We sell hands and grippers to companies that build service robots, and they fit them to their own arms. Several now want a five-fingered left hand about the size of a person's, so the robot can use handles, bags and switches made for people. Each hand should come on a bench stand, so their engineers can try it on a desk before it goes on an arm. Plan for 2,000 a year.

Every finger has to close on its own. The thumb must swing across the palm and bend, to make a fist, point, or pinch something against the index or middle finger. I need 4.5 N at a fingertip and 10 N at the thumb tip, even with the hand wide open, and no movement may take longer than 1.5 s end to end. With the arm hanging down, the closed fingers must carry a 30 kg load hooked over their first bones, and keep hold if the power fails. People will knock the fingers from behind, and that mustn't hurt the drives. It works indoors, in the dry.

The arms end in a fork: two cheeks 25 mm apart inside, 5 mm thick and 29 mm broad, each with two M3 clearance holes 14 mm apart and 9 mm below its end. The hand may reach 220 mm beyond the fork, the palm may be 85 mm wide, and the hand may weigh 700 g without its stand. The stand should offer the same fork and fit in a 120 mm square. The arm gives 24 V, up to 2.5 A, and RS485, all through one cable. We're die casters with a machine shop. Our dies take one slide at most, and the assembly bench is small, so nothing can need filing or fitting by hand.

## Design

## What the loads ask of one finger

The 30 kg load is about 300 N, or 75 N on each of four fingers. It sits on the middle of the first bone's grip pad, 18 mm from the knuckle, so each knuckle must hold 75 × 18 = 1,350 N mm without power. That sets the strength of the drive train. The 4.5 N at an open fingertip sets the motor force, because there the load has its longest lever.

## Six drives for eleven joints

A drive at every joint would need eleven. A finger drive weighs 23 g, so five more add 115 g to a hand of about 650 g and break the 700 g limit. The drives are also 61 mm long with their force cells, and a first finger bone is only 28.5 mm between pivots. Cords from a forearm are no better, since the arm offers only a fork and a cable.

So each finger has one drive in the palm and the thumb has two. Links bend the outer joints. Four finger drives, each 10.8 mm wide, lie side by side on the back of the frame. They fan out with the fingers and stand only 0.5 to 1 mm apart at their lower ends. With knuckles about 18 mm apart, the palm comes to 74 mm wide.

## Holding on without power

A plain gearmotor would be driven backwards by the hooked load and would need a brake in every finger. A linear servo with a self-locking screw needs none.

The rod pushes a 12 mm link, which turns a crank at the knuckle. The effective arm is 5.4 mm with the finger open, 8.7 mm at 35° and 6.7 mm shut, and 85° of knuckle takes 11.5 mm of the 12 mm stroke. In the shut hand the hooked load puts 1,350 / 6.7 = 202 N on the screw, which is specified to hold 250 N.

A common small servo of 70 N is too weak. At the open tip the lever is 61 mm about the knuckle plus 1.13 times 35 mm about the coupled joint, 101 mm in all. After the return spring, 70 N leaves about 3.6 N there. A reducer 1.5 times as slow gives 105 N at 12 mm/s: 0.55 N m / 101 mm = 5.4 N before friction. Closing takes 11.5 / 12 = 0.96 s.

## Letting a knocked finger go

If the rod were tied to the finger, 15 N on the fingertip from behind would put 15 × 101 / 5.4 = 280 N on the screw. So the crank is loose on the knuckle axle and only pushes the finger shut, by a dog under the bone's heel. A blow from behind folds the finger off the dog. A torsion spring at the middle joint opens the finger and keeps its heel on the crank.

The crank is sintered steel, 5 mm wide, because the dog takes about 280 N on a small face. The drive link is phosphor bronze, 2 mm thick. Under the hooked load each pin bears on it with 202 / (2 × 2) = 51 MPa.

## Curling the fingertip

A link of hard 301 stainless, 1.5 mm thick, crosses inside the first bone from a fixed pin in front of the knuckle to a tail behind the middle joint. It curls the end by 96° over the knuckle's 85°. The fingertip is pinned rigidly to the middle bone, with a 20° bend, so a third joint and its link are saved.

## A thumb that carries its own drive

The thumb swings 90° about an upright 4 mm shaft. A short servo lying across the palm turns it by a 7 mm crank, with 200 N on an arm of 4.9 to 7 mm. A second short servo sits inside the thumb's first segment and pushes against the carrier at the root. Two parallel links, crossing the segment from back to front, curl the outer joint. With 200 N on 8.9 mm, the open thumb has 1.78 N m, and an effective lever of about 153 mm near the end of its tip gives 11.6 N.

The first segment is cast in halves so that the servo can be laid in. The servo's tail pin sets the halves to each other and a dowel 39 mm away clocks them. In the outer half the dowel stands in a short slot pointing at the tail pin, which takes up ±0.2 mm in their distance. No pair of halves needs matching.

## Frame, shells and our dies

At 2,000 hands, and 8,000 of each finger piece, sculpted metal parts are die-cast in A380. The frame is a 3 mm plate with ribs on both faces, since the fingers pull up on it while the servos push down. Windows have 3° of draft. The ribs between the servos have only 0.6°, because more would take the servos' room.

The first finger bone is cast without a slide: the die halves pass each other under a cross band. The middle bone and the thumb's second segment need one slide each. Pivots are reamed in jigs, so alignment doesn't depend on the casting.

The thumb carrier is die-cast zinc, and its dome is moulded and plated ABS. Grip pads are silicone, bonded on. Axles are turned from 303 stainless and run in flanged phosphor bronze bushes. The collar, wrist base and stems are 6061.

## Wrist, fork and stand

Two 8 mm stems with their outer faces 25 mm apart fill the arm's fork and take its M3 screws. A 60 mm collar drops over the fork and is screwed to the stems from above. The hand's 55 mm spigot then sits in the collar on six M2 screws. At 300 N these carry 50 N each in shear on average, and the front one about 125 N, because the load hangs 21 mm in front of the wrist's axis.

The stand repeats the fork in printed PETG on a 100 mm square foot. It is for running the hand, not for the 30 kg load. Nothing holds it down yet, and 8.7 × 47.5 / 251 = 1.6 N sideways at the fingertips tips it, so it needs a clamp to the desk.

## Wires

All six servos stalled draw 4 × 0.8 + 2 × 1 = 5.2 A at 8 V, or 42 W. With converter losses that is about 1.9 A at 24 V. One keyed six-contact connector beside the stems carries power and RS485, with two contacts for each supply pole. The thumb's lead is sleeved, tied to carrier and frame, and loops round the swing axis between them.

## Building and repairing it

Each finger is built with its bracket and servo as a module. It goes in from the back on two dowels, with two bracket screws and one at the force cell. The thumb is built round its servo on the bench, and goes into the frame before the fingers. Strap, board, palm-side shells, wrist and back shell follow. To change a finger, take off the back shell, board and strap.

## Check against the brief

- **Palm width:** met, 74 mm of 85. The hand is 177 mm long from the palm's lower end to the middle fingertip, about a person's size.
- **Reach beyond the fork:** met, 195 mm of 220.
- **Mass:** the parts add up to 651 g with collar and stems, and to 889 g with the stand. That leaves 49 g below the limit for the leads and the board's components; to be weighed.
- **Fingertip, 4.5 N:** 5.4 N at the open finger, its worst place, before friction. To be tested.
- **Thumb tip, 10 N:** 11.6 N open, before friction. To be tested.
- **1.5 s:** the slowest is the thumb's swing, 9.9 / 8 = 1.24 s at the servo's specified speed. To be tested.
- **30 kg and power failure:** missed on a narrow handle. If the four fingers share the load evenly, each screw has 202 N to hold and is specified for 250 N. The servos are built to order, so both their push and their hold are to be tested. So is the frame, whose sharp corners may see about 140 MPa against a yield of 160. A narrow handle may hang on two fingers, which puts 2 × 202 = 404 N on each screw and could drop 30 kg on someone's feet. Before any hand is sold, the finger servos must hold more than that, and frame and fingers must be made strong enough for the same load. The size of the servos and the thickness of the metal have to be worked out, within what is left of the 700 g.
- **Knocks from behind:** met for the fingers, whose dogs can only push; missed for the thumb. The thumb has no such release, and 15 N on its tip puts 15 × 153 / 8.9 = 258 N on a screw that holds 250 N. Before any hand is sold, both thumb rods need an overload release that slips only above their 200 N of push, and servos that hold well over 250 N, so that the release gives way before the screw; the room for both has to be worked out.
- **Grips:** fist and pointing are met, as each finger turns through its 85° by its own drive. The pinch is thumb tip to pad, not pad to pad; to be tested.
- **Fork, stand and supply:** supply is met, with 1.9 A of 2.5. The stand fits its square, with 100 mm of 120, but still needs its clamp to the desk. The fork's width and holes match, but the stems reach 32 mm into it, and the collar lets each stand only 0.03 mm further out. The depth and tolerance of the arms' forks must be asked of the buyer. An arm with a flange needs a fork as an adapter.
- **One slide, no hand fitting:** met; no casting is drawn for more than one slide, and reaming jigs and the thumb's dowel slot take the place of fitting.
- **Indoors, dry:** met. The knuckles are open, so the hand must stay out of wet and heavy dust.

Two weak spots remain. The return spring reaches about 1,620 MPa in the shut finger, with little fatigue margin, because the fork leaves no room for a larger coil; its life is to be tested. And when the thumb is swung fully out, the controller must limit its bend to 25°, because beyond that it lands on the palm's edge; that limit isn't in the model yet. The model still lacks the stronger finger servos, frame and fingers, the thumb's overload releases, stronger servos and bend limit, and the stand's clamp.

design.py (build123d, millimetres) builds the pieces and their assembly, and ends with product, the parts list, where each made piece names the folder of its shop programs. Part 1 of 3:

FILE: design.py
"""Five-finger linkage hand (left) on its show stand: six linear servos, eleven joints.

The palm faces +X and the thumb is on the -Y side. Every finger and thumb piece has its
pivot at the origin, Z along the limb, X toward the pad and Y along the pivot.
"""
import math
from bisect import bisect
from collections import namedtuple
from functools import cache
from itertools import accumulate

from build123d import *


DRAFT = 1.0
SLOPE = math.tan(math.radians(DRAFT))
CORE_DRAFT = 3  # in windows, where a die's core shuts on its cavity
FAR = 60
PITCH = {1.6: 0.35, 2: 0.4, 2.5: 0.45, 3: 0.5, 4: 0.7, 7: 0.5}
DOWEL, DOWEL_TIGHT, DOWEL_SLIP, DOWEL_FREE, ROLL_PIN, LEAD_IN = 2, 1.99, 2.01, 2.03, 1.5, 0.25
LINK_T, LINK_EYE, LINK_W, FIN_EYE, SPACER_EYE, SPACER_SEAT = 1.5, 2, 2.6, 2.4, 2.5, 3
FORK_PIN_L, LUG_PIN_L, SWING_PIN_L, TAIL_PIN_L, THUMB_PIN_L = 5, 8, 10, 12, 14  # hardened pivot pins; the thumb's stand 1 past each link
RIB_PITCH, RIB_GAP, RIB_DEPTH, KEY_PLAY = 1.5, 0.5, 0.25, 0.05

# ---- Stand
BASE_W, BASE_H, PLATE_W, PLATE_T, PLATE_R, STAND_HOLES = 95, 8, 100, 5, 4, 84
BASE_WAYS_X, BASE_WAYS_Y, BASE_WAY_W, BASE_WAY_H = (-31, 23), (-31, 1, 32), 8, 5
PEDESTAL_Z = BASE_H + PLATE_T
CHEEK_IN, CHEEK_OUT, CHEEK_W, CHEEK_H = 12.5, 17.5, 29, 43
GUSSET_OUT, GUSSET_H, GUSSET_T = 25.5, 25, 3
PLINTH = (31, 43, 5)
STAND_SEAT = 1.7
CHEEK_SCREWS_Y, CHEEK_SCREW_Z = (-7, 7), 47

# ---- Wrist
COLLAR_D, COLLAR_Z, COLLAR_H, COLLAR_SKIRT = 60, 42.5, 31, 56.4
COLLAR_SCREWS, COLLAR_SCREW_Z = range(0, 360, 60), 69
WEB_Z, WEB_T = 61, 2.5
REGISTER_D, REGISTER_H, STEM_CIRCLE = 31.5, 2, 25  # the stems' seat
WRIST_D, WRIST_Z, WRIST_H, WRIST_POCKET, WRIST_FLOOR = 55.2, 66, 7.5, 48, 3
PALM_Z = WRIST_Z + WRIST_H
# The two stems are the hand's mount: an arm's wrist fork takes them as the pedestal's cheeks do. They reach 9 past the plug's boot, so the lead turns out above any wrist
STEM_T, STEM_W, STEM_DROP = 8, 27, 37
STEM_SCREWS_Y = [s * STEM_CIRCLE / 2 * math.sin(math.radians(45)) for s in (-1, 1)]
STEM_SCREWS = [(x, y) for x in STEM_SCREWS_Y for y in STEM_SCREWS_Y]
STEM_PILOT_D, STEM_PILOT_H = REGISTER_D - 0.06, REGISTER_H + 0.2
PLUG_AT = (-1.2, -20)  # beside the stems and the fork that holds them
PLUG_D, PLUG_L, PLUG_NOSE, PLUG_WAY = 6.4, 20.5, (4.6, 6), 9  # push-pull connector, size 00
SOCKET_D, SOCKET_L, SOCKET_THREAD = 7.6, 8.5, 7
SOCKET_Z = PALM_Z - WRIST_FLOOR
BOOT_D, BOOT_BORE, BOOT_L, BOOT_GRIP, BOOT_STRETCH = 8.2, 2.6, 8.5, 6, 0.3
FOOT_SCREWS_X, FOOT_SCREWS_Y, FOOT_PINS = (-10, 13), ((-13, 11.2), (-6, 11.2)), [(3.8, -12.5), (3.8, 16.5)]  # back, front
FOOT_SCREWS = [(x, y) for x, row in zip(FOOT_SCREWS_X, FOOT_SCREWS_Y) for y in row]

# ---- Palm: z, thumb side, little side, back, front, fullness of back and of front, seam
PALM = [(PALM_Z, -26.1, 26.1, -27.2, 27, 2.3, 1.75, 7.5),  # widest at the seam
        (80, -26.5, 27, -26, 25.5, 2.3, 1.9, 6.8),
        (88, -29.7, 30.5, -24, 23.2, 2.5, 2.4, 4.5),
        (101, -33.1, 36.5, -22.8, 21.6, 3, 3.3, 4.3),
        (116, -33.5, 40, -21.6, 21.2, 3.7, 3.7, 7.5),
        (133, -33, 41, -20.2, 20.6, 4.2, 3.6, 10.3),
        (150, -31.5, 39.8, -16.2, 18.6, 5, 3.7, 11.5),
        (163, -31, 38.2, -12, 17.6, 8, 4, 11.8),
        (176, -30.8, 37.7, -11.3, 17.4, 8, 4, 11.8)]
WALL, FRONT_WALL, PALM_PAD_T, SEAM_GAP, COVER_Z = 1.4, 2.4, 1, 0.2, 145
PALM_PAD = [(-25.8, 122.7, 9), (-22.5, 156, 6), (-3, 166.5, 14), (31, 154.5, 8), (29, 92, 9), (9.6, 92, 9), (9, 122.4, 14)]
PALM_RIB_PITCH, PALM_RIB_SLANTS, PALM_PAD_BORDER = 1.25, (-52, 70), 1.4  # a herringbone: thumb side and little side of the crease
PALM_CREASE, CREASE_W = [(-9, 170, 0), (-9, 150, 25), (5.5, 123, 15), (6, 88, 0)], 2.4
SCALLOPS = [(-36, 163), (-28.5, 164.6, 3), (-22, 171.5, 5), (-14, 165, 3), (-4.5, 175.5, 6), (5.5, 166, 3), (13.5, 171, 6), (21.5, 161.3, 3), (30, 167, 5), (35.5, 159.6, 3), (43, 158)]
THUMB_GAP_FRONT = [(-45, 86.8), (5, 86.8, 11), (5, 116.2, 12), (-45, 116.2)]
THUMB_GAP_SIDE = [(11.5, 86.2, 9), (40, 86.2), (40, 116.8), (11.5, 116.8, 10)]
THUMB_GAP_BLEND = [(3.2, 0.25), (1, -0.3), (-0.7, -1.5)]  # away from the rim, above the skin
BOSS_AT, BOSS_D, BOSS_X = (-13.5, 100.5), 17, -28
# Side screws: side, x, z
COVER_SCREWS = [(-1, 7, 148.6), (1, 7, 148.6)]
PALM_SCREWS = [(-1, 5, 119.5), (1, 6.5, 137), (1, 1.8, 105)]
NECK_SCREWS = [(-1, 3.9, 76.5), (1, 3.9, 76.5)]
SIDE_PAD, TAB_T, TAB_R = 2.1, 2.7, 2.6
POST_SCREWS, POST_X, POST_D = [(26.8, 98), (3.5, 153.9)], 10, 5.4  # driven from behind, beside the servos
COVER_LUG_T, COVER_LEG = 1.6, (14.8, 166.5)  # the upper one also clamps a lug of the knuckle cover; x and z where its leg ends

# ---- Frame and board
FRAME_X, FRAME_T, FOOT_H, FOOT_T, SKID_W, FRAME_PARTING = 1.1, 3, 5.5, 5.5, 6, 0.3
FRAME_WINDOWS = [(-21.5, -1, 119.8, 130.4, 1.5), (-3, 10.5, 122.3, 150.5, 2.5), (-7.3, 0.2, 81, 88.6, 1.5), (-1.8, 3.5, 97, 109, 2.5)]
SWING_SERVO_ROOM, DOME_ROOM = ([(2.3, 9), (4.3, 22.8), (6, 22.8), (6, 9)], 122.6, 145.2), ([(5, -20.4), (-1, -26.2), (5, -26.2)], 89.5, 114.5)  # plan, from z, to z
Rib = namedtuple("Rib", "start end crest ramps", defaults=[(0, 0)])  # start, end: y, z, thickness; crest: its x; ramps: how far from each end it reaches the crest
FRAME_RIBS = [Rib((7.4, 72.9, 3.2), (7.4, 119.5, 2.4), 17.2), Rib((15, 72.9, 3.2), (15, 119.5, 2.4), 17.2),  # up the neck
              Rib((-8.5, 118.4, 2.4), (32, 118.4, 2.4), 15), Rib((-25, 118.2, 2.3), (-18, 118.2, 2.3), 12.6),  # across the waist
              Rib((-24.4, 117.2, 2.3), (-24.4, 155, 2.3), 12.8, (0, 22)),  # beside the index
              Rib((-25, 154.4, 2.3), (8.6, 154.4, 2.3), 8), Rib((7.6, 154.4, 2.3), (31, 148.6, 2.3), 9.8),  # under the knuckles
              Rib((-1.8, 152, 2.3), (-1.8, 167, 2.3), 7.8, (0, 8)), Rib((20, 151.3, 2.3), (21.4, 162.4, 2.3), 8, (0, 5)),
              Rib((-22.05, 85, 2.4), (-26.4, 135, 2.4), -10.5, (0, 10)), Rib((27.2, 101.5, 2.4), (32.2, 130.6, 2.4), -8, (9, 12)),  # rails on the back, beside the servos
              Rib((-10.65, 105, 1.1), (-11.6, 126.5, 2.8), -10.5, (12, 0)), Rib((-11.55, 126, 2.9), (-13.3, 166, 2.9), -10.6, (0, 20)),  # between the servos, up to the brackets
              Rib((13.55, 104, 1.1), (16.6, 127, 2.8), -10.5, (16, 0)), Rib((16.55, 126.5, 2.9), (21.2, 161.8, 2.9), -10.6, (0, 12)),
              Rib((11.5, 77.5, 4.8), (8.3, 87, 4), -7.2), Rib((-13, 78, 3), (-13, 86.5, 3), -7.2),  # from the skids to the shoulders
              Rib((9, 84.2, 3.6), (13.5, 84.2, 3.6), -7.2), Rib((-22.5, 87, 3), (-18, 87.4, 3), -7.2)]  # from shoulder to shoulder, and to the rail
SHOULDER_W, SHOULDER_T, SHOULDER_X, MILL_STOCK = 8, 3.5, -7.5, 0.4
LEAD_WAY, FORKED_SHOULDER_T = 3.4, 4.7  # the middle unit's lead leaves through its shoulder
RIBS = [((-11.85, 132.5), (-12.2, 140)), ((17.35, 132.5), (18.35, 140))]  # board screw, strap screw
RIB_W, STRAP_T, STRAP_W, STRAP_Y = 3.5, 1, 4.5, (-22, 28)
BOARD_X, BOARD_T, BOARD_AT, BOARD_POST = -13.2, 1, (1, 117), (2.8, 82.6)
BOARD_W, BOARD_H, BOARD_TAB = 48, 38, 6
Socket = namedtuple("Socket", "ref y out rail")  # out: the mouth looks up (1) or down (-1); a servo's socket has its own fuse on the rail
SOCKETS = {"main": Socket("J1", 4.7, -1, "+24V"), "index": Socket("J2", -18.6, -1, "+8V_A"), "middle": Socket("J3", -4.8, -1, "+8V_A"),
           "ring": Socket("J4", 14.2, -1, "+8V_B"), "little": Socket("J5", 21.1, -1, "+8V_B"),
           "bend": Socket("J6", -11.7, -1, "+8V_A"), "swing": Socket("J7", 3.2, 1, "+8V_B")}
HOST_PINS = ["+24V", "+24V", "GND", "GND", "RS485_A", "RS485_B"]
FINGER_AMPS, THUMB_AMPS = 0.8, 1  # at stall
FINGER_LEADS = [[21, (-12.5, -16.5, 85)], [23, (-8.5, -4.6, 87)], [23, (-12.5, 10, 85)], [24, (-12.5, 17, 82)]]  # length, way

# ---- Fingers: knuckle x, y, z, fan, bend as drawn; the middle finger stands further back, so its servo is turned round whole
Finger = namedtuple("Finger", "name x y z fan bend servo_turn", defaults=[0])
FINGERS = [Finger("index", 2.2, -23, 175.6, -5, 20), Finger("middle", -0.2, -4.5, 180, 0, 18.5, 180),
           Finger("ring", 2.2, 13.8, 176, 5, 20.5), Finger("little", 2.2, 31.5, 171, 10, 22)]
KNUCKLE_RANGE = (-5, 80)
BASE_L, MIDDLE_L, TIP_KINK = 28.5, 20.5, 20
LUG, TAIL, COUPLER_L, COUPLER_KNEE = (7, 0), (-3.1, -5.3), 26.4, (-1, 21)
CRANK, DRIVE_LINK_L, DRIVE_LINK_T, ROD_X = (-6.3, -5.8), 12, 2, -6.5  # the arm is longest in the half-shut hand
CRANK_W, CRANK_HUB, DOG_X, HEEL_Z = 5, 3.6, (-8.2, -3.2), 4.3  # the crank's dog bears under the base segment's heel
KNUCKLE_PIN, MIDDLE_PIN, PIN_HALF = 4, 3, 6.6
AXLE_SEAT, AXLE_SIZE, BUSH_BORE = -0.03, -0.015, 0.03  # off the pin's size: tight in the ears, free in the bushes, which close 0.02 on pressing
KNUCKLE_EAR, MIDDLE_EAR, KNUCKLE_GAP, MIDDLE_GAP = 4.7, 3.3, 4.9, 5.15
BUSH_WALL, BUSH_L, BUSH_PRESS, BUSH_RIM, BUSH_FLANGE, END_PLAY = 0.5, 2, 0.03, 0.6, 0.4, 0.15  # the flanges seat the bushes and take side thrust
SLOT_HALF, FIN_HALF, FORK_HALF, BRACKET_SLOT = 1, 2.3, 2.9, 2.85
TAIL_ROOT_Z, TAIL_FILLET = (-2.5, 5), 2  # the middle segment's tail is solid between these heights, and forked only round the link's eye
WINDOW_Z, BAND_Z, NOTCH_Z, LEDGE_X, PAD_BED_X, HOOK_Z = 9.6, 13, 20.1, 1.6, 4.3, 18
# Skins: z, half width, back, front, fullness, parting
BASE_SKIN = [(-6, 7, -6.8, 5.6, 4, 0), (12, 7, -6.8, 5.6, 4, 0), (34, 6.9, -6.7, 5.5, 4, 0)]
MIDDLE_SKIN = [(-5, 7, -6.7, 5.5, 4, 0), (8, 7, -6.8, 5.5, 4, 0), (25, 6.8, -7, 5.4, 3.8, 0)]
TIP_SKIN = [(-5, 7, -7.3, 5.6, 3.6, -1), (3, 7, -7, 6, 3.3, -1), (9, 6.9, -6.8, 5, 2.9, -1.6), (15, 6.2, -6.6, 2.6, 2.5, -2.8),
            (19, 4.8, -6.3, 0, 2.2, -3.7), (21, 3, -5.7, -2, 2, -4.1), (21.9, 0.8, -4.7, -3.7, 2, -4.2)]
BASE_SIDE = [(-9, 6.6), (-KNUCKLE_EAR, 3.2), (-KNUCKLE_EAR + 0.1, -KNUCKLE_EAR, 4.5), (KNUCKLE_EAR - 0.3, -KNUCKLE_EAR, 4.5), (5.9, 9), (9, 10), (9, 16.3), (2.6, 24.8), (0, 27.7), (-9, 27.2)]
BASE_SHOULDER = [(-9, 27.3), (-5.6, 27.2), (-2, 24.9), (2.6, 24.7), (9, 24.5), (9, 36), (-9, 36)]
MIDDLE_SIDE = [(-9, 0), (0, -0.3), (2.6, 3.7), (9, 12.2)]
TIP_RIM = [(-9, -1.2), (-5.8, -1.4), (-4, -3.5, 2), (3, -1.3), (9, 0.8)]
TIP_PINS, TIP_SOCKET = [(-3.2, -0.8), (2.2, 0.9)], (-5.3, 4.5, 3.2)  # socket: floor, half width, end
BASE_PAD = [(0.9, BAND_Z, 1), (10, BAND_Z - 0.3), (10, 27), (0.3, 27)]
BASE_PAD_NOTCH = (2.9, 21.2, 1.2)  # half width, floor, corner
MIDDLE_PAD = [(0.4, 3.9, 1), (10, 3.6), (10, 24), (0.3, 24)]
TIP_PAD = [(10, 3.6), (5, 4.4), (0, 8.5, 3), (-3.8, 20.7, 1), (-7.5, 21.4), (-7.5, 23), (10, 23)]
PAD_BED = [(-1, -5.85), (PAD_BED_X, -5.7, 2.8), (PAD_BED_X, 5.7, 2.8), (-1, 5.85)]
BRACKET_X, BRACKET_HALF, BRACKET_Z, BRACKET_FLOOR, LUG_HALF = (-11, 10.7), 7.8, -9.5, -5.3, 4.5
BRACKET_NOTCHES, BRACKET_NOTCH, BRACKET_REBATE = (-8, 7.4), (1.6, 1, 1.1), 0.3  # notch: width, depth, height
HEEL_STOP = (0.1, 0.55)  # the stretch of the base segment's heel that lands on the bracket when the finger is open
TONGUE_X, TONGUE_Z, TONGUE_SCREW, TONGUE_HALF = (-5.4, -1.1), -20.5, (4.6, -14), 6.6
TONGUE_WEB_X, TONGUE_WAY, TONGUE_PINS_Z, TONGUE_PIN_IN = -3.6, 2.6, (-12.2, -18.2), 2.2
SPRING_WIRE, SPRING_R, SPRING_TURNS, SPRING_PITCH, SPRING_LEG, SPRING_PRELOAD = 0.5, 2.65, 9, 0.53, 10, 170  # preload: degrees at the open finger

# ---- Linear servos
SERVO_W, SERVO_BACK, SERVO_L, SENSOR_L, STROKE, ROD_D, STUD_L, ROD_OUT = 10.8, 7.8, 55, 6, 12, 4, 3, 0.5
SERVO_NOSE, SERVO_GLAND, SERVO_LEAD_X, ROD_GUIDE, SENSOR_WELL = -25.5, (8, 2), -5.3, 4.5, 4.2  # gland: across, long
CLEVIS_D, CLEVIS_L, CLEVIS_TOP, CLEVIS_SLIT, CLEVIS_DEPTH, ROD_END_EDGE = 5, 6.5, 2.5, DRIVE_LINK_T + 0.2, 2.4, 0.2
EYE_L, BEND_EYE_L, EYE_TOP, BEND_EYE_SHANK = 6.5, 9, 2.3, (4.4, 6)  # each eye puts its linkage's travel in the middle of the stroke; shank: across, long
Case = namedtuple("Case", "back front width length corner lead stroke")  # back, front and lead: from the rod's axis
BEND_CASE, SWING_CASE, SHORT_SENSOR = Case(-8, 11.3, 9.6, 27, 3.5, 9.2, 7), Case(-4.8, 17.2, 10.4, 29.5, 3, 13, 11), 4.5

# ---- Thumb
SWING_AT, SWING_RANGE, SWING_POSE, THUMB_ROLL = (11.5, -13.5, 102), (-46, 44), -4.5, 26
ROOT, THUMB_RISE, BEND_RANGE = (16, 1), 34, (-5, 35)
ANCHOR, THUMB_TAIL, OUTER_PIN = (-9.2, 2.5), (-9.5, 44.5), (6.9, 5)
OUTER_AT, OUTER_BEND, OUTER_L, THUMB_KINK = (-5.4, 49.6), 22, 28, 16
THUMB_SCREWS = [(-4.6, 10.6), (-13.9, 9.5)]
THUMB_FAR_SCREW, THUMB_SCREW_SEAT, SPLIT = (-15.2, 44), 6.6, 0.02
THUMB_DOWEL, THUMB_DOWEL_DEPTH = (-15.2, 5.9), 2.7  # the servo's tail pin registers the two halves and this dowel clocks them
DOWEL_SLOT_W, DOWEL_SLOT_RUN = 2.02, 0.4  # the dowel's slot in the outer half points at the tail pin
# First segment: z, half width, back, front, fullness
THUMB_SKIN = [(1, 8, -16.5, 3.5, 2.6), (7, 9.6, -19, 6, 2.8), (16, 10.4, -20.2, 7, 3), (30, 10.4, -20.2, 5.8, 3.2), (44, 10, -18.6, 4.6, 3.2), (52, 9, -17, 3.6, 3), (58, 7, -15, 2, 2.8)]
THUMB_SIDE = [(-24, 1.6), (-6, 4.6, 8), (10, 12), (10, 42.4), (0.5, 42.4, 1), (-1.3, 48), (-6, 52.5), (-12.4, 54.2), (-12.6, 57, 1), (-24, 57)]
THUMB_PAD, THUMB_PAD_BORDER = [(12, 14), (-4.6, 11.8, 4), (-8.4, 35.2, 8), (3, 40.6, 3), (12, 40.6)], 1
NECK_R, NECK_Y, THUMB_LINK_Y, THUMB_LINK_T, THUMB_EAR_Y, THUMB_EAR_R = 3.4, (3.6, 5.8), 5, 1, (6.2, 7.6), 4.3
POST_HALF = NECK_Y[0] - BUSH_FLANGE - END_PLAY
THUMB_LINK_KNEES, PIN_WAY = [(-9.2, 20), (-3.5, 44)], 1.55
DISC_R, DISC_Y, DISC_SEAT, DISC_HOLE, DISC_EDGE = 7.2, (8.15, 10.8), 9.6, (-3.9, -2.7), 0.7
OUTER_SKIN = [(3, 9.3, -7.2, 9, 4, 0), (10, 8.8, -7.2, 9, 3.8, 0), (20, 7.8, -6.9, 9, 3.5, 0), (33, 7.4, -6.6, 8.6, 3.5, 0)]
OUTER_PAD = [(2, 13, 0.8), (12, 12.6), (12, 31), (1.6, 31)]
OUTER_BED = [(0, -6.5), (7.7, -6.2, 3.6), (7.7, 6.2, 3.6), (0, 6.5)]
THUMB_TIP_SKIN = [(-6, 7.8, -7.6, 8.4, 3.4, -0.5), (2, 7.9, -7, 8.8, 3.2, -0.8), (11, 7.8, -6.4, 7.8, 2.8, -1.6), (17.5, 7, -6.2, 4.8, 2.5, -2.8),
                  (22, 5.2, -6.1, 1, 2.2, -3.6), (24.3, 3.2, -5.6, -1.6, 2, -4), (25.3, 0.8, -4.6, -3.6, 2, -4.1)]
THUMB_TIP_RIM = [(-10, -1.4), (-6, -1.6), (-2, -4.2, 5), (6, -2.1), (12, -0.55)]
THUMB_TIP_PINS, THUMB_TIP_SOCKET = [(-2.4, -0.2), (4.6, 0.6)], (-5, 4.9, 2.8)
THUMB_TIP_PAD = [(12, 4), (7.5, 4.3), (0, 9, 2.5), (-3.4, 24.2, 1), (-7.5, 25), (-7.5, 27.5), (12, 27.5)]
THUMB_TIP_DIMPLE = (-6.1, 6.2, 0.2)
DOME_R, DOME_H, DOME_FULL, DOME_WALL, DOME_EDGE = 16, 13.8, 2.6, 1.5, 73
CAP_NORMAL, CAP_OFFSET, DOME_WINDOW = (-0.1, -0.65, 0.75), 9.6, (6.2, -8.4, 7.6)
DOME_NOTCH = (-2.3, 3.2, 9.2)  # lets the bend servo's plug through
CAP_SEAM = [(-9.9, 14), (-6.9, 6)]  # y, z
DOME_SCREW, DOME_SEAT, WING_X = (9, -3.9), 9.5, (2, 6.5)
HUB_R, HUB_H, SHAFT_D, HUB_PIN_Z = 4.2, 20, 4, 7
TIE_AT, TIE_D = (9.5, 1.3), 2.5  # the hole for the bend lead's tie
BEARING_D, BEARING_W, BEARING_FLANGE, BEARING_LIP = 6, 3.8, 7.6, 0.8  # flanged bronze bushes
ARM_IN, ARM_T, ARM_R = 14.5, 3, 5.8
SHAFT_END = ARM_IN + ARM_T + BEARING_LIP + 0.05
SWING_CRANK, SWING_CRANK_ANGLE, SWING_CRANK_T, SWING_TAIL = 7, 174.5, 4.4, (11.3, 33.1)
SWING_Z = SWING_AT[2] + SHAFT_END + SWING_CRANK_T + CLEVIS_D / 2 + 0.1

X, Y, Z = Vector(1, 0, 0), Vector(0, 1, 0), Vector(0, 0, 1)
CUT, KEEP = Mode.SUBTRACT, Mode.INTERSECT
ON_FLOOR = (Align.CENTER, Align.CENTER, Align.MIN)


# ======== Linkage arithmetic, on (x, z) pairs

def turned(p, angle, shift=(0, 0)):
    c, s = math.cos(math.radians(angle)), math.sin(math.radians(angle))
    return (shift[0] + p[0] * c + p[1] * s, shift[1] - p[0] * s + p[1] * c, *p[2:])


def heading(a, b):
    return math.degrees(math.atan2(b[0] - a[0], b[1] - a[1]))


def at(p, angle=0, y=0):
    return Pos(p[0], y, p[1]) * Rot(0, angle, 0)


Linkage = namedtuple("Linkage", "joint tail curl crank rod")


def linkage(bend):
    """The crossed four-bar and the slider crank of a finger whose knuckle is bent so far."""
    joint, crank = turned((0, BASE_L), bend), turned(CRANK, bend)
    span = math.dist(LUG, joint)
    lean = math.degrees(math.acos((COUPLER_L ** 2 + span ** 2 - math.hypot(*TAIL) ** 2) / (2 * COUPLER_L * span)))
    tail = turned((0, COUPLER_L), heading(LUG, joint) - lean, LUG)
    curl = (heading(joint, tail) - heading((0, 0), TAIL) - bend + 90) % 360 - 90
    return Linkage(joint, tail, curl, crank, (ROD_X, crank[1] - math.sqrt(DRIVE_LINK_L ** 2 - (crank[0] - ROD_X) ** 2)))


def knuckle(f):
    return Pos(f.x, f.y, f.z) * Rot(-f.fan, 0, 0)


def spot(place, x=0, y=0, z=0):
    return (place * Pos(x, y, z)).position


def way(place, x=0, y=0, z=0):
    return spot(place, x, y, z) - place.position


SPRING_CURL = round(min(linkage(f.bend).curl for f in FINGERS))
THUMB_PLANE = Rot(THUMB_ROLL, 0, 0)
THUMB_ROOT = THUMB_PLANE * at(ROOT, 90 - THUMB_RISE) * Rot(0, 0, 180)
LINK_END = turned(OUTER_PIN, OUTER_BEND, OUTER_AT)
NOSE = turned((-ANCHOR[0], ANCHOR[1]), 90 - THUMB_RISE, ROOT)
SENSOR_FOOT = SERVO_NOSE - SERVO_L - SENSOR_L
SENSOR_SCREW_Z = SENSOR_FOOT + SENSOR_L / 2
SERVO_BACK_X = FRAME_X - SERVO_W / 2 - SERVO_BACK
STRAP_X = SERVO_BACK_X - 0.2  # the strap only keeps the servos, so all thrust goes through their force cells


# ======== Sketches and cutters

def outline(corners):
    """A face through corners (u, v) or (u, v, radius)."""
    points, runs = [Vector(c[0], c[1]) for c in corners], []
    for k, (corner, p) in enumerate(zip(corners, points)):
        if len(corner) < 3 or not corner[2]:
            runs.append([p])
            continue
        a, b = (points[k - 1] - p).normalized(), (points[(k + 1) % len(points)] - p).normalized()
        half, r = math.radians(a.get_angle(b)) / 2, corner[2]
        runs.append([p + a * (r / math.tan(half)), p + (a + b).normalized() * (r / math.sin(half) - r), p + b * (r / math.tan(half))])
    edges = []
    for run, after in zip(runs, runs[1:] + runs[:1]):
        if len(run) == 3:
            edges.append(Edge.make_three_point_arc(*run))
        if (after[0] - run[-1]).length > 1e-6:
            edges.append(Edge.make_line(run[-1], after[0]))
    face = Face(Wire(edges))
    return face if face.normal_at().Z > 0 else outline(corners[::-1])


def rect(u0, u1, v0, v1, r=0):
    return [(u0, v0, r), (u1, v0, r), (u1, v1, r), (u0, v1, r)]


def side(corners, y=0):
    """A sketch in (x, z); it looks toward -Y."""
    return Plane.XZ.offset(-y) * outline(corners)


def front(corners, x=0):
    """A sketch in (y, z); it looks toward +X."""
    return Plane.YZ.offset(x) * outline(corners)


def plan(corners, z=0):
    return Plane.XY.offset(z) * outline(corners)


def across(corners, y0=-FAR, y1=FAR):
    return Solid.extrude(side(corners, y0), Y * (y1 - y0))


def drawn(corners, y0, y1):
    """As across, narrowing from y0 by the draft."""
    return Solid.extrude_taper(side(corners, y0), Y * (y1 - y0), DRAFT)


def cored(corners, y0, y1):
    """As across, for a window: it has these sizes at y1 and widens toward y0 by the core's draft."""
    return Solid.extrude_taper(side(corners, y1), Y * (y0 - y1), -CORE_DRAFT)


def through(corners, x0=-FAR, x1=FAR):
    return Solid.extrude(front(corners, x0), X * (x1 - x0))


def upright(corners, z0=-FAR, z1=FAR):
    return Solid.extrude(plan(corners, z0), Z * (z1 - z0))


def drafted(x0, x1, y0, y1, z0, z1, grow=1, datum=0, end_draft=DRAFT):
    """A block with draft along X: it has these sizes at x = datum and widens toward +X (grow = -1: narrows)."""
    ends = [(x, d := grow * SLOPE * (x - datum), d * end_draft / DRAFT) for x in (x0, x1)]
    return Solid.make_loft([front(rect(min(y0, y1) - dy, max(y0, y1) + dy, z0 - dz, z1 + dz), x).outer_wire() for x, dy, dz in ends], True)


def peg(start, along, d, length, draft=0):
    """A round boss or core pin that narrows by its draft."""
    place = Plane(Vector(start), z_dir=along)
    if draft:
        return Solid.make_cone(d / 2, d / 2 - length * math.tan(math.radians(draft)), length, place)
    return Solid.make_cylinder(d / 2, length, place)


# ======== Holes: each piece lists them once, for the model and for the drill jig

Bore = namedtuple("Bore", "kind at along d depth sink", defaults=[0])  # kind: drill, flat, ream or tap


def tap_drill(hole):
    """Diameter and depth of the hole under a thread."""
    return round(hole.d - PITCH[hole.d], 2), round(hole.depth + 2 * PITCH[hole.d], 2)


def drill(holes):
    """Cuts the holes in the piece that is being built."""
    for hole in holes:
        start, along = Vector(hole.at), Vector(hole.along)
        d, depth = tap_drill(hole) if hole.kind == "tap" else (hole.d, hole.depth)
        mouth = [(hole.sink / 2 + 1, -1), (hole.d / 2, (hole.sink - hole.d) / 2)] if hole.sink else [(hole.d / 2, 0)]
        core = [(d / 2, hole.depth), (d / 2, depth)] if hole.kind == "tap" else []
        section = [(0, mouth[0][1]), *mouth, (hole.d / 2, hole.depth), *core, (0, depth + (0 if hole.kind == "flat" else 0.3 * d))]
        revolve(Plane(start, z_dir=along) * side(section), Axis(start, along), mode=CUT)


def cross_hole(kind, p, d, half):
    return Bore(kind, (p[0], -half, p[1]), Y, d, 2 * half)


def pin_seat(start, along, depth, d=DOWEL_TIGHT):
    """A reamed hole with a lead-in; start lies on the face."""
    return Bore("ream", start, along, d, depth, round(d + 2 * LEAD_IN, 1))


def cross_seat(p, half, d=DOWEL_TIGHT):
    """Across the limb, with the lead-in on the +Y side, from where pins go in."""
    return pin_seat((p[0], half, p[1]), -Y, 2 * half + 1, d)


def bush_seats(p, pin, gap, face_d):
    """The bore for two flanged bushes that run between ears at +-gap, and the faces under their flanges."""
    y = gap - END_PLAY - BUSH_FLANGE
    return [*spot_faces(p, face_d, y), cross_hole("ream", p, pin + 2 * BUSH_WALL, y + 0.8)]


def spot_faces(p, d, y, depth=1):
    return [Bore("flat", (p[0], s * (y + depth), p[1]), Y * -s, d, depth) for s in (-1, 1)]


# ======== Lofted skins

def even(rows, count, sizes):
    """Rows at even steps, on curves that pass through the given ones and never overshoot them."""
    steps = [math.hypot(b[0] - a[0], max(abs(v - u) for u, v in zip(a[1:sizes], b[1:sizes]))) for a, b in zip(rows, rows[1:])]
    rates = [[(v - u) / h for u, v in zip(a, b)] for a, b, h in zip(rows, rows[1:], steps)]
    slopes = [rates[0], *([2 * p * q / (p + q) if p * q > 0 else 0 for p, q in zip(a, b)] for a, b in zip(rates, rates[1:])), rates[-1]]
    out = []
    for i in range(count):
        s, k = i * sum(steps) / (count - 1), 0
        while k < len(steps) - 1 and s > steps[k]:
            s, k = s - steps[k], k + 1
        t, h = s / steps[k], steps[k]
        out.append([(1 + 2 * t) * (1 - t) ** 2 * a + t * (1 - t) ** 2 * h * p + t * t * (3 - 2 * t) * b + t * t * (t - 1) * h * q
                    for a, b, p, q in zip(rows[k], rows[k + 1], slopes[k], slopes[k + 1])])
    return out


def arch(z, y0, y1, foot, crown, full, spans=12, relief=None, slope=1.5 * SLOPE):
    """Half a section: from y1 over the crown to y0, leaning in from its foot by the draft."""
    y, half, high = (y0 + y1) / 2, (y1 - y0) / 2, crown - foot
    lean = slope * abs(high)
    turns = [k * math.pi / 400 for k in range(401)]
    rise = [math.sin(t) ** (2 / full) if 0 < k < 400 else 0 for k, t in enumerate(turns)]
    fine = [(foot + high * r, y + (half - lean * r) * math.copysign(abs(math.cos(t)) ** (2 / full), math.cos(t))) for t, r in zip(turns, rise)]
    run = [0, *accumulate(math.dist(a, b) for a, b in zip(fine, fine[1:]))]
    spots = [(bisect(run, s := run[-1] * k / spans) - 1, s) for k in range(1, spans)]
    points = [fine[0], *([a + (b - a) * (s - run[i]) / (run[i + 1] - run[i]) for a, b in zip(fine[i], fine[i + 1])] for i, s in spots), fine[-1]]
    points = [Vector(u - (relief(v, z) * (u - foot) / high if relief else 0), v, z) for u, v in points]
    ends = [Vector(s * high, -lean, 0).normalized() * (run[-1] / spans) for s in (1, -1)]
    return Edge.make_spline(points, ends, parameters=list(range(spans + 1)), scale=False)


def closed(edge):
    return Wire([edge, Edge.make_line(edge @ 1, edge @ 0)])


def limb(rows, under=0):
    """The skin of a finger segment, or what lies so far under it."""
    stations = [r for r in even(rows, 3 * len(rows) - 3, 4) if r[3] - r[2] > 6 * under]
    return Solid.make_loft([Wire([arch(z, under - half, half - under, mid, x, full) for x in (palm - under, back + under)])
                            for z, half, back, palm, full, mid in stations])


def ease(t):
    t = min(max(t, 0), 1)
    return t * t * (3 - 2 * t)


def palm_relief(y, z):
    """How far the palm sinks: its hollow, the roll toward the knuckles and the valleys between the fingers."""
    crest = 173 - (y + 3) ** 2 / 125
    hollow = 1.5 * math.exp(-((y - 3) / 11) ** 2) * ease((z - 116) / 14) * ease((166 - z) / 20)
    valley = math.sin(math.pi * (y - FINGERS[1].y) / 17.6) ** 2
    return hollow + 2.3 * ease((z - crest + 9) / 11) + 1.4 * valley * ease((z - crest + 14) / 9)


PALM_ROWS = even(PALM, 30, 5)


def palm_rows(past):
    return [(r[0] + past * ((k == len(PALM_ROWS) - 1) - (k == 0)), *r[1:]) for k, r in enumerate(PALM_ROWS)]


@cache
def back_skin(under=0):
    """The back of the hand up to the seam; what lies under it runs past the seam and both ends."""
    return Solid.make_loft([closed(arch(z, y0 + under, y1 - under, seam + (1 if under else -SEAM_GAP / 2), back + under, full, 24))
                            for z, y0, y1, back, _, full, _, seam in palm_rows(0.5 * bool(under))])


@cache
def palm_skin(under=0):
    """The palm side up to the seam, likewise."""
    rim = under * WALL / FRONT_WALL
    return Solid.make_loft([closed(arch(z, y0 + rim, y1 - rim, seam + SEAM_GAP / 2 - 0.8 * under, palm - under, full, 30, palm_relief))
                            for z, y0, y1, _, palm, _, full, seam in palm_rows(0.5 * bool(under))])


def palm_row(z):
    k = bisect([r[0] for r in PALM_ROWS], z)
    a, b = PALM_ROWS[k - 1], PALM_ROWS[k]
    return [u + (v - u) * (z - a[0]) / (b[0] - a[0]) for u, v in zip(a, b)]


def flank(s, z):
    """The y of the palm's thumb side (s = -1) or little side (s = 1)."""
    return round(palm_row(z)[1 if s < 0 else 2], 1)


def pad_height(y, z):
    """The x of the palm pad's face: it follows the palm, with a cushion below the gap between index and middle finger and one below that between ring and little finger."""
    _, y0, y1, _, palm, _, full, seam = palm_row(z)
    rise = (1 - min(abs(2 * y - y0 - y1) / (y1 - y0 - 0.6), 0.9) ** full) ** (1 / full)
    cushions = sum(0.6 * math.exp(-((y - middle) / 8) ** 2) for middle in (-13, 21)) * ease((z - 115) / 20) * ease((166 - z) / 15)
    return seam + (palm - seam - palm_relief(y, z)) * rise + 0.3 + cushions


@cache
def thumb_skin(under=0, pad_side=0):
    """The thumb's first segment, whole; pad_side leaves more wall under its pad."""
    rings = [Wire([arch(z, back + under, palm - under - pad_side, 0, s * (half - under - pad_side), full) for s in (1, -1)])
             for z, half, back, palm, full in even(THUMB_SKIN, 14, 4)]
    return Solid.make_loft([ring.rotate(Axis.Z, -90) for ring in rings])


def grooves(rows, z0, z1, x0):
    """The cutters for the ribs across a pad."""
    count = int((z1 - z0) / RIB_PITCH) + 1
    return Compound([across(rect(x0, 12, z0 + k * RIB_PITCH, z0 + k * RIB_PITCH + RIB_GAP), -12, 12) for k in range(count)]) - limb(rows, RIB_DEPTH)


# ======== Stand

def make_stand_base():
    with BuildPart() as base:
        with BuildSketch():
            RectangleRounded(BASE_W, BASE_W, 3)
        extrude(amount=BASE_H)
        with BuildSketch():  # cable ways underneath
            with Locations([(x, 0) for x in BASE_WAYS_X]):
                Rectangle(BASE_WAY_W, BASE_W)
            with Locations([(0, y) for y in BASE_WAYS_Y]):
                Rectangle(BASE_W, BASE_WAY_W)
        extrude(amount=BASE_WAY_H, mode=CUT)
        with GridLocations(STAND_HOLES, STAND_HOLES, 2, 2):  # for M3 heat-set inserts
            Hole(2)
    return base.part


def make_stand_plate():
    with BuildPart() as plate:
        with BuildSketch():
            RectangleRounded(PLATE_W, PLATE_W, PLATE_R)
        extrude(amount=PLATE_T)
        drill(STAND_PLATE_HOLES)
    return plate.part


STAND_CORNERS = [(sx * STAND_HOLES / 2, sy * STAND_HOLES / 2) for sx in (-1, 1) for sy in (-1, 1)]
STAND_PLATE_HOLES = [Bore("drill", (x, y, PLATE_T), -Z, 3.4, PLATE_T + 1) for x, y in STAND_CORNERS]


def make_pedestal():
    """Two gusseted cheeks on a plate; the wrist stems are screwed between them."""
    with BuildPart() as pedestal:
        with BuildSketch():
            RectangleRounded(PLATE_W, PLATE_W, PLATE_R)
        extrude(amount=PLATE_T)
        chamfer(pedestal.edges().group_by(Axis.Z)[-1], 0.4)
        with Locations((0, 0, PLATE_T)):
            Box(*PLINTH, align=ON_FLOOR)
            with GridLocations(STAND_HOLES, STAND_HOLES, 2, 2):
                CounterBoreHole(1.7, 3.1, PLATE_T - STAND_SEAT)
        for s in (-1, 1):
            cheek = [(CHEEK_IN, PLATE_T), (CHEEK_OUT, PLATE_T), (CHEEK_OUT, CHEEK_H), (CHEEK_IN + 1, CHEEK_H), (CHEEK_IN, CHEEK_H - 1)]
            extrude(side([(s * x, z) for x, z in cheek]), CHEEK_W / 2, both=True)
            for y in (CHEEK_W / 2, GUSSET_T - CHEEK_W / 2):
                extrude(side([(s * CHEEK_OUT, PLATE_T), (s * GUSSET_OUT, PLATE_T), (s * CHEEK_OUT, GUSSET_H)], y), GUSSET_T)
        with Locations([Pos(0, y, CHEEK_SCREW_Z - PEDESTAL_Z) * Rot(0, 90, 0) for y in CHEEK_SCREWS_Y]):
            Hole(1.7)
    return pedestal.part


# ======== Wrist

STEM = [(-STEM_W / 2, 0), (-STEM_W / 2, -20, 10), (-8, -STEM_DROP, 8), (8, -STEM_DROP, 8), (STEM_W / 2, -20, 10), (STEM_W / 2, 0)]
WRIST_STEM_HOLES = [*(Bore("tap", (u, 0, abs(u) - CHEEK_IN + STEM_T), -Y, 4, 8.6) for u in STEM_SCREWS_Y),
                    *(Bore("tap", (u, CHEEK_SCREW_Z - WEB_Z, STEM_T), -Z, 3, STEM_T + 1) for u in CHEEK_SCREWS_Y)]


def make_wrist_stem():
    with BuildPart() as stem:
        extrude(plan(STEM), STEM_T)
        with BuildSketch(Plane.XZ):  # its pilot in the collar's register
            with Locations((0, STEM_T - CHEEK_IN)):
                Circle(COLLAR_D / 2)
                Circle(STEM_PILOT_D / 2, mode=CUT)
        extrude(amount=STEM_PILOT_H, mode=CUT)
        drill(WRIST_STEM_HOLES)
    return stem.part


def radial(angle):
    return X.rotate(Axis.Z, angle)


WEB, SEAT = WEB_Z - COLLAR_Z, WRIST_Z - COLLAR_Z
# Half sections (radius, z), each from the mouth inward
COLLAR_TOP = [(WRIST_D / 2 + 0.4, COLLAR_H), (WRIST_D / 2, COLLAR_H - 0.4), (WRIST_D / 2, SEAT), (WRIST_D / 2 - 2, SEAT), (WRIST_D / 2 - 2, WEB + WEB_T)]
COLLAR_UNDER = [(COLLAR_SKIRT / 2 + 0.3, 0), (COLLAR_SKIRT / 2, 0.3), (COLLAR_SKIRT / 2, WEB - REGISTER_H),
                (REGISTER_D / 2 + 0.4, WEB - REGISTER_H), (REGISTER_D / 2, WEB - REGISTER_H + 0.4), (REGISTER_D / 2, WEB)]
COLLAR_EDGE, WEB_BORE = 0.8, 14
COLLAR_HOLES = [*(Bore("drill", radial(a) * (COLLAR_D / 2) + Z * (COLLAR_SCREW_Z - COLLAR_Z), -radial(a), 2.2, 3.5, 4.7) for a in COLLAR_SCREWS),
                *(Bore("drill", (x, y, WEB + WEB_T), -Z, 4.3, 4) for x, y in STEM_SCREWS),
                Bore("drill", (*PLUG_AT, WEB + WEB_T), -Z, PLUG_WAY, 6)]


def make_collar():
    """The wrist ring: the hand's spigot sits in its top, and its web carries the stems."""
    r = COLLAR_D / 2
    with BuildPart() as collar:
        revolve(side([(r - COLLAR_EDGE, 0), (r, COLLAR_EDGE), (r, COLLAR_H - COLLAR_EDGE), (r - COLLAR_EDGE, COLLAR_H), *COLLAR_TOP,
                      (WEB_BORE / 2, WEB + WEB_T), (WEB_BORE / 2, WEB), *COLLAR_UNDER[::-1]]), Axis.Z)
        drill(COLLAR_HOLES)
    return collar.part


WRIST_PLAY, WRIST_BORE = 0.06, 12
WRIST_BASE_HOLES = [*(Bore("tap", radial(a) * (WRIST_D / 2) + Z * (COLLAR_SCREW_Z - WRIST_Z), -radial(a), 2, 4.6) for a in COLLAR_SCREWS),
                    *(Bore("drill", (x, y, WRIST_H), -Z, 3.2, 4) for x, y in FOOT_SCREWS),
                    *(pin_seat((x, y, WRIST_H), -Z, 4, DOWEL_SLIP) for x, y in FOOT_PINS),
                    Bore("tap", (*PLUG_AT, WRIST_H), -Z, SOCKET_THREAD, 4)]


def make_wrist_base():
    with BuildPart() as base:
        Cylinder((WRIST_D - WRIST_PLAY) / 2, WRIST_H, align=ON_FLOOR)
        chamfer(base.edges().filter_by(GeomType.CIRCLE), 0.5)
        Cylinder(WRIST_POCKET / 2, WRIST_H - WRIST_FLOOR, align=ON_FLOOR, mode=CUT)
        Hole(WRIST_BORE / 2)
        drill(WRIST_BASE_HOLES)
    return base.part


# ======== Palm

def tongue_screws():
    return [knuckle(f) * Pos(TONGUE_X[0], s * TONGUE_SCREW[0], TONGUE_SCREW[1]) for f in FINGERS for s in (-1, 1)]


def sensor_screws():
    return [spot(knuckle(f), z=SENSOR_SCREW_Z) for f in FINGERS]


def tongue_pins():
    return [spot(knuckle(f), TONGUE_X[1], 0, z) for f in FINGERS for z in TONGUE_PINS_Z]


FRAME_HOLES = [*(Bore("tap", spot(p, TONGUE_X[1] - TONGUE_X[0]), X, 2, 6.4) for p in tongue_screws()),
               *(pin_seat(p, X, 4) for p in tongue_pins()),
               *(Bore("tap", (FRAME_X, p.Y, p.Z), X, 2, 4) for p in sensor_screws()),
               *(Bore("tap", (BOARD_X, *p), X, 1.6, 3.8) for p in (RIBS[0][0], RIBS[1][0], BOARD_POST)),
               *(Bore("tap", (STRAP_X, *strap), X, 1.6, 3.8) for _, strap in RIBS),
               *(Bore("drill", (FRAME_X, *p), X, 2.2, POST_X) for p in POST_SCREWS),
               *(Bore("tap", (x, y, PALM_Z), Z, 3, FOOT_H + 1) for x, y in FOOT_SCREWS),
               *(pin_seat((x, y, PALM_Z), Z, 3) for x, y in FOOT_PINS),
               *(Bore("tap", (x, flank(s, z) - s * (SIDE_PAD - 0.2), z), Y * -s, 2, 4.4) for s, x, z in NECK_SCREWS),
               pin_seat((*SWING_TAIL, SWING_Z + 4.9), -Z, 10.6),
               Bore("ream", Vector(SWING_AT) - Z * (SHAFT_END + 0.4), Z, BEARING_D, 2 * SHAFT_END + 0.6)]


def knuckle_line(drop, half=BRACKET_HALF + 0.3):
    """The stepped line under the four brackets, from the thumb side on, in (y, z)."""
    return [(p.Y, p.Z) for f in FINGERS for s in (-1, 1) for p in [spot(knuckle(f), 0, s * half, BRACKET_Z - drop)]]


def frame_rib(rib):
    """A stiffening rib; those on the back stand between the servos, and thicken as the gap widens."""
    (*a, thick0), (*b, thick1), (rise, fall) = rib.start, rib.end, rib.ramps
    length, parting = math.dist(a, b), FRAME_X + FRAME_PARTING
    root, slope = (FRAME_X + FRAME_T, SLOPE) if rib.crest > 0 else (FRAME_X, 0.6 * SLOPE)
    sections = [front([(d - thick0 / 2, d), (thick0 / 2 - d, d), (thick1 / 2 - d, length - d), (d - thick1 / 2, length - d)], x)
                for x, d in ((parting, 0), (rib.crest, slope * abs(rib.crest - parting)))]
    blade = Solid.make_loft([section.outer_wire() for section in sections], True)
    for run, end, inward in ((rise, 0, 1), (fall, length, -1)):
        if run:
            blade -= across([(root, end), (2 * rib.crest - root, end + 2 * inward * run), (2 * rib.crest - root, end - inward), (root, end - inward)])
    return Pos(0, *a) * Rot(-heading(a, b), 0, 0) * blade


def frame_room(corners, z0, z1):
    """A recess in the frame's palm side, with draft on both ends."""
    return upright(corners, z0 - 1, z1 + 1) & drafted(-2, 8, -FAR, FAR, z0, z1, CORE_DRAFT / DRAFT, FRAME_X)


def servo_foot(f):
    """Where a finger's force cell ends, in the plane x = 0."""
    return Pos(-f.x, 0, 0) * knuckle(f) * Pos(0, 0, SENSOR_FOOT)

def make_frame(drilled=True):
    """The skeleton: finger servos and board on its back, the thumb's swing drive on its palm side."""
    sx, sy, sz = SWING_AT
    face, parting = FRAME_X + FRAME_T, FRAME_X + FRAME_PARTING
    foot = [flank(s, z) - s * (SIDE_PAD + 0.1) for s, _, z in NECK_SCREWS]
    inner = knuckle_line(0.1, TONGUE_HALF)
    edge = [(23, PALM_Z + 1), (23.5, 82), (29.8, 96), (29.8, 112), (33.6, 120), (33.6, 133), (32.4, 134), (32.4, 151.8), (35.1, 152.2),
            inner[-1], *knuckle_line(0.1)[-2:0:-1], inner[0], (-28, 156), (-26, 153), (-26, 142), (-27.8, 136), (-23.4, 85), (-22.5, PALM_Z + 1)]
    with BuildPart() as frame:
        extrude(front(edge, FRAME_X), FRAME_T, taper=DRAFT)
        for window in FRAME_WINDOWS:
            extrude(front(rect(*window), parting), FRAME_T, both=True, taper=-CORE_DRAFT, mode=CUT)
        add(drafted(FRAME_X, FRAME_X + FOOT_T, *foot, PALM_Z - 1, PALM_Z + FOOT_H, -1, NECK_SCREWS[0][1]))
        for x, y in FOOT_SCREWS:  # skids spread the foot screws
            grow = math.copysign(1, parting - x)
            add(drafted(*sorted((parting, x - grow * SKID_W / 2)), y - SKID_W / 2, y + SKID_W / 2, PALM_Z - 0.8, PALM_Z + FOOT_H - 0.2, grow, parting))
        for rib in FRAME_RIBS:
            add(frame_rib(rib))
        for f in FINGERS:  # shoulders take the servos' thrust; their faces are milled
            shoulder = drafted(SHOULDER_X, FRAME_X, -SHOULDER_W / 2, SHOULDER_W / 2, -FORKED_SHOULDER_T if f.servo_turn else -SHOULDER_T, MILL_STOCK, 1, FRAME_X)
            if f.servo_turn:
                shoulder -= drafted(SHOULDER_X - 1, FRAME_X + 1, -LEAD_WAY / 2, LEAD_WAY / 2, -FAR, FAR, -1, FRAME_X)
            shoulder -= across([(SHOULDER_X - 1, -1.5), (SHOULDER_X + 1.5, 1), (SHOULDER_X - 1, 1)])
            add(servo_foot(f) * (shoulder - across(rect(-FAR, FAR, 0, 1)) if drilled else shoulder))
        add([frame_room(*SWING_SERVO_ROOM), frame_room(*DOME_ROOM)], mode=CUT)
        for s in (-1, 1):  # arms for the swing bearings, lugs for the swing servo's tail
            z = sz + s * (ARM_IN + ARM_T / 2)
            arm = upright([(FRAME_X, sy - ARM_R - 0.2), (sx + ARM_R, sy - ARM_R + 0.1, 5.5), (sx + ARM_R, sy + ARM_R - 0.1, 5.5), (FRAME_X, sy + ARM_R + 0.2)], z - 3, z + 3)
            add(arm & drafted(0, 20, -FAR, FAR, z - ARM_T / 2 - 0.4 * (s < 0), z + ARM_T / 2 + 0.4 * (s > 0), -1, sx))
            z, (tx, ty) = SWING_Z + s * 3.8, SWING_TAIL
            lug = upright([(FRAME_X, ty - 3), (tx + 2.7, ty - 2.7, 2.6), (tx + 2.7, ty + 2.7, 2.6), (FRAME_X, ty + 3)], z - 2, z + 2)
            add(lug & drafted(0, 20, -FAR, FAR, z - 1.1, z + 1.1, -1, tx))
        for p, top in zip(POST_SCREWS, (POST_X, POST_X - COVER_LUG_T)):
            add(peg((face, *p), X, POST_D, top - face, DRAFT))
        add(peg((FRAME_X, *BOARD_POST), -X, 4.6, FRAME_X - BOARD_X, DRAFT))
        for board, strap in RIBS:  # between the servos: they carry the strap and the board
            along = Pos(0, *board) * Rot(-heading(board, strap), 0, 0)
            add(along * drafted(STRAP_X, FRAME_X, -RIB_W / 2, RIB_W / 2, -2, math.dist(board, strap) + 2.2, 0.6, FRAME_X))
            add(along * drafted(BOARD_X, FRAME_X, -RIB_W / 2, RIB_W / 2, -2, 2, 0.6, FRAME_X))
        set_back = FRAME_X - FINGERS[1].x  # the middle finger stands further back, on a pad
        add(knuckle(FINGERS[1]) * drafted(TONGUE_X[1], set_back, -6.9, 6.9, TONGUE_Z, BRACKET_Z - 0.1, 1, set_back))
        if drilled:
            extrude(plan(rect(-FAR, FAR, -FAR, FAR), PALM_Z), -2, mode=CUT)
            for s in (-1, 1):  # milled faces under the bearings' flanges
                extrude(plan(rect(sx - ARM_R, 20, sy - 7, sy + 7), sz + s * (ARM_IN + ARM_T)), s, mode=CUT)
            drill(FRAME_HOLES)
    return frame.part


def side_screw(s, x, z):
    """Where the head of a side screw lies."""
    return Vector(x, flank(s, z) - s * 0.35, z)


BACK_SHELL_HOLES = [Bore("drill", side_screw(s, x, z), Y * -s, 2.2, 2.6, 3.8) for s, x, z in COVER_SCREWS + PALM_SCREWS + NECK_SCREWS]


def boss_room(wall=WALL):
    return peg((BOSS_X + wall, *BOSS_AT), X, BOSS_D - 2 * wall, 20, -2)


def make_back_shell(drilled=True):
    top = knuckle_line(0.3)
    pads = [drafted(-FAR, 20, flank(s, z) - s * SIDE_PAD, s * FAR, z - 4.5, z + 3.5, -1, x) for s, x, z in COVER_SCREWS + PALM_SCREWS + NECK_SCREWS]
    with BuildPart() as shell:
        add(peg((BOSS_X, *BOSS_AT), X, BOSS_D, 19, -2))
        fillet(shell.edges().sort_by(Axis.X)[0], 1.5)
        add(back_skin())
        add(back_skin(WALL).cut(*pads), mode=CUT)
        add(boss_room(), mode=CUT)
        extrude(front([(-40, top[0][1] - 0.8), *top[1:-1], (45, top[-1][1] - 1.3), (45, 190), (-40, 190)]), FAR, both=True, mode=CUT)
        if drilled:
            drill(BACK_SHELL_HOLES)
    return shell.part


def tab(s, x, z, outward=0):
    """A tongue of the palm side that reaches into the back shell and takes a side screw."""
    y = flank(s, z) - s * SIDE_PAD
    blade = across([(x - TAB_R, z - TAB_R, 2.4), (30, z - TAB_R - 0.5), (30, z + TAB_R + 0.5), (x - TAB_R, z + TAB_R, 2.4)])
    return blade & drafted(-10, 30, y + s * outward, y - s * TAB_T, 0, 200, 1, x)


def thumb_gap():
    """The thumb's opening; it flares toward the little finger, where the thumb opposes."""
    flare = Solid.extrude(front(rect(-20, 4.9, 88, 113, 10), 18), (8, 8, 0))
    return (through(THUMB_GAP_FRONT) & across(THUMB_GAP_SIDE)) + flare


def thumb_gap_blend():
    """The cutter that rounds the skin into the thumb's opening."""
    skin = palm_skin().faces().sort_by(SortBy.AREA)[-1]
    rim = (skin & (through(THUMB_GAP_FRONT) & across(THUMB_GAP_SIDE))).face().outer_wire()
    stations = [(p := rim @ (k / 36), up := skin.normal_at(p), up.cross(rim % (k / 36))) for k in range(36)]
    outward = math.copysign(1, stations[0][2].dot(stations[0][0] - Vector(SWING_AT)))
    rails = [Wire([Edge.make_spline([p + away * (outward * u) + up * v for p, up, away in stations], periodic=True, parameters=list(range(37)))])
             for u, v in (*THUMB_GAP_BLEND, (-1, 1.5))]
    return Solid(Shell([*Shell.make_loft(rails[:3]).faces(), *Shell.make_loft([*rails[2:], rails[0]], True).faces()]))


@cache
def palm_side():
    """Palm shell and knuckle cover as one, before they are parted."""
    screws = COVER_SCREWS + PALM_SCREWS
    bosses = [peg((POST_X, *p), X, POST_D, 12, -2) for p in POST_SCREWS]
    room = palm_skin(FRONT_WALL)
    with BuildPart() as palm:
        add(palm_skin())
        add([tab(s, x, z) & through(rect(-FAR, FAR, 0, 200), -10, x + 5.5) for s, x, z in screws])
        add([boss & through(rect(-FAR, FAR, 0, 200), POST_X, POST_X + 3) for boss in bosses])
        add(room.cut(*(tab(*screw, 3) for screw in screws), *bosses), mode=CUT)
        add(through(PALM_PAD, 13, 30) - palm_skin(PALM_PAD_T), mode=CUT)
    return palm.part


def tab_holes(screws):
    return [Bore("tap", (x, flank(s, z) - s * (SIDE_PAD - 0.2), z), Y * -s, 2, TAB_T + 1.1) for s, x, z in screws]


PALM_SHELL_HOLES = [*tab_holes(PALM_SCREWS), *(Bore("tap", (POST_X, *p), X, 2, 3.8) for p in POST_SCREWS)]
KNUCKLE_COVER_HOLES = [*tab_holes(COVER_SCREWS), Bore("drill", (POST_X - COVER_LUG_T, *POST_SCREWS[1]), X, 2.4, COVER_LUG_T + 1)]


def pad_bed(margin):
    """All that lies behind the palm pad's outline, from the posts on."""
    return Solid.extrude(Face(front(PALM_PAD, POST_X).outer_wire().offset_2d(margin)), X * FAR)


def cover_lug(margin=0):
    """Its outline, in (y, z)."""
    (y, z), r = POST_SCREWS[1], POST_D / 2 + margin
    return [(y - r, z - r, r - 0.2), (y + r, z - r, r - 0.2), (y + r, COVER_LEG[1] - margin), (y - r, COVER_LEG[1] - margin)]


def make_palm_shell(drilled=True):
    """It carries the whole pad: the seam to the knuckle cover runs round the pad's upper edge."""
    with BuildPart() as shell:
        add(palm_side())
        add(upright(rect(-FAR, FAR, -FAR, FAR), COVER_Z - SEAM_GAP / 2, COVER_Z + FAR) - pad_bed(-SEAM_GAP / 2), mode=CUT)
        add(thumb_gap(), mode=CUT)
        add(thumb_gap_blend(), mode=CUT)
        if drilled:
            drill(PALM_SHELL_HOLES)
    return shell.part


def bracket_rooms():
    return [knuckle(f) * through(rect(-9.6, 9.6, BRACKET_Z - 0.3, 10), -20, BRACKET_X[1] + 0.15) for f in FINGERS]


def make_knuckle_cover(drilled=True):
    with BuildPart() as cover:
        add(palm_side())
        extrude(front([(SCALLOPS[0][0], COVER_Z + SEAM_GAP / 2), *SCALLOPS, (SCALLOPS[-1][0], COVER_Z + SEAM_GAP / 2)]), FAR, both=True, mode=KEEP)
        extrude(front(cover_lug(), POST_X - COVER_LUG_T), COVER_LEG[0] - POST_X + COVER_LUG_T, taper=-DRAFT)
        for room in (pad_bed(SEAM_GAP / 2), *bracket_rooms()):
            add(room, mode=CUT)
        if drilled:
            drill(KNUCKLE_COVER_HOLES)
    return cover.part


def palm_grooves(s, angle):
    """The cutters for the ribs on one side of the crease; each follows the pad's curve."""
    slant, cutters = Pos(0, 3, 130) * Rot(angle, 0, 0), []
    beside = [*((y + s * CREASE_W / 2, z, r) for y, z, r in PALM_CREASE), (s * FAR, PALM_CREASE[-1][1]), (s * FAR, PALM_CREASE[0][1])]
    field = pad_bed(-PALM_PAD_BORDER) & through(beside)
    for k in range(-40, 41):
        line = [p for v in range(-60, 61, 3) if -29 < (p := spot(slant, 0, k * PALM_RIB_PITCH, v)).Y < 34 and 88 < p.Z < 168]
        if len(line) < 3:
            continue
        floor = [p + X * (pad_height(p.Y, p.Z) - RIB_DEPTH - 0.1) for p in line]
        section = Wire([Edge.make_spline(floor), *Wire.make_polygon([floor[-1], line[-1] + X * 26, line[0] + X * 26, floor[0]], close=False).edges()])
        if groove := Solid.extrude(Face(section).moved(Pos(way(slant, y=-RIB_GAP / 2))), way(slant, y=RIB_GAP)).intersect(field):
            cutters += [cutter for cutter in groove.solids() if cutter.volume > 6]  # no stubs in the corners
    return cutters


def make_palm_pad():
    face = Face.make_surface_from_array_of_points([[Vector(pad_height(y, z), y, z) for y in range(-27, 34, 6)] for z in range(89, 170, 8)], tol=0.05)
    ribs = [cutter for s, angle in zip((-1, 1), PALM_RIB_SLANTS) for cutter in palm_grooves(s, angle)]
    with BuildPart() as pad:
        with BuildSketch(Plane.YZ.offset(13)):
            add(outline(PALM_PAD))
            offset(amount=-0.1)
        extrude(amount=15)
        add(Solid.extrude(face, X * 20), mode=CUT)
        add(ribs, mode=CUT)
        add(palm_skin(PALM_PAD_T), mode=CUT)
    return pad.part


STRAP_HOLES = [Bore("drill", (y, 0, STRAP_T), -Z, 1.8, 2) for _, (y, _) in RIBS]


def make_servo_strap():
    with BuildPart() as strap:
        extrude(plan(rect(*STRAP_Y, -STRAP_W / 2, STRAP_W / 2, 1.5)), STRAP_T)
        drill(STRAP_HOLES)
    return strap.part


def fused(name):
    """The net between a servo's fuse and its socket."""
    return f"+8V_{name.upper()}"


def on_board(y, z):
    return BOARD_AT[0] - y, z - BOARD_AT[1]


BOARD_HOLES = [on_board(*p) for p in (RIBS[0][0], RIBS[1][0], BOARD_POST)]
BOARD_HOLE_D = 1.8


def board_outline():
    (u, v), w, h, t = BOARD_HOLES[2], BOARD_W / 2, BOARD_H / 2, BOARD_TAB / 2
    return outline([(-w, -h, 2), (u - t, -h, 1), (u - t, v - t, 2), (u + t, v - t, 2), (u + t, -h, 1), (w, -h, 2), (w, h, 2), (-w, h, 2)])


def make_main_board():
    with BuildPart() as board:
        extrude(board_outline(), BOARD_T)
        with Locations(BOARD_HOLES):
            Hole(BOARD_HOLE_D / 2)
    return board.part
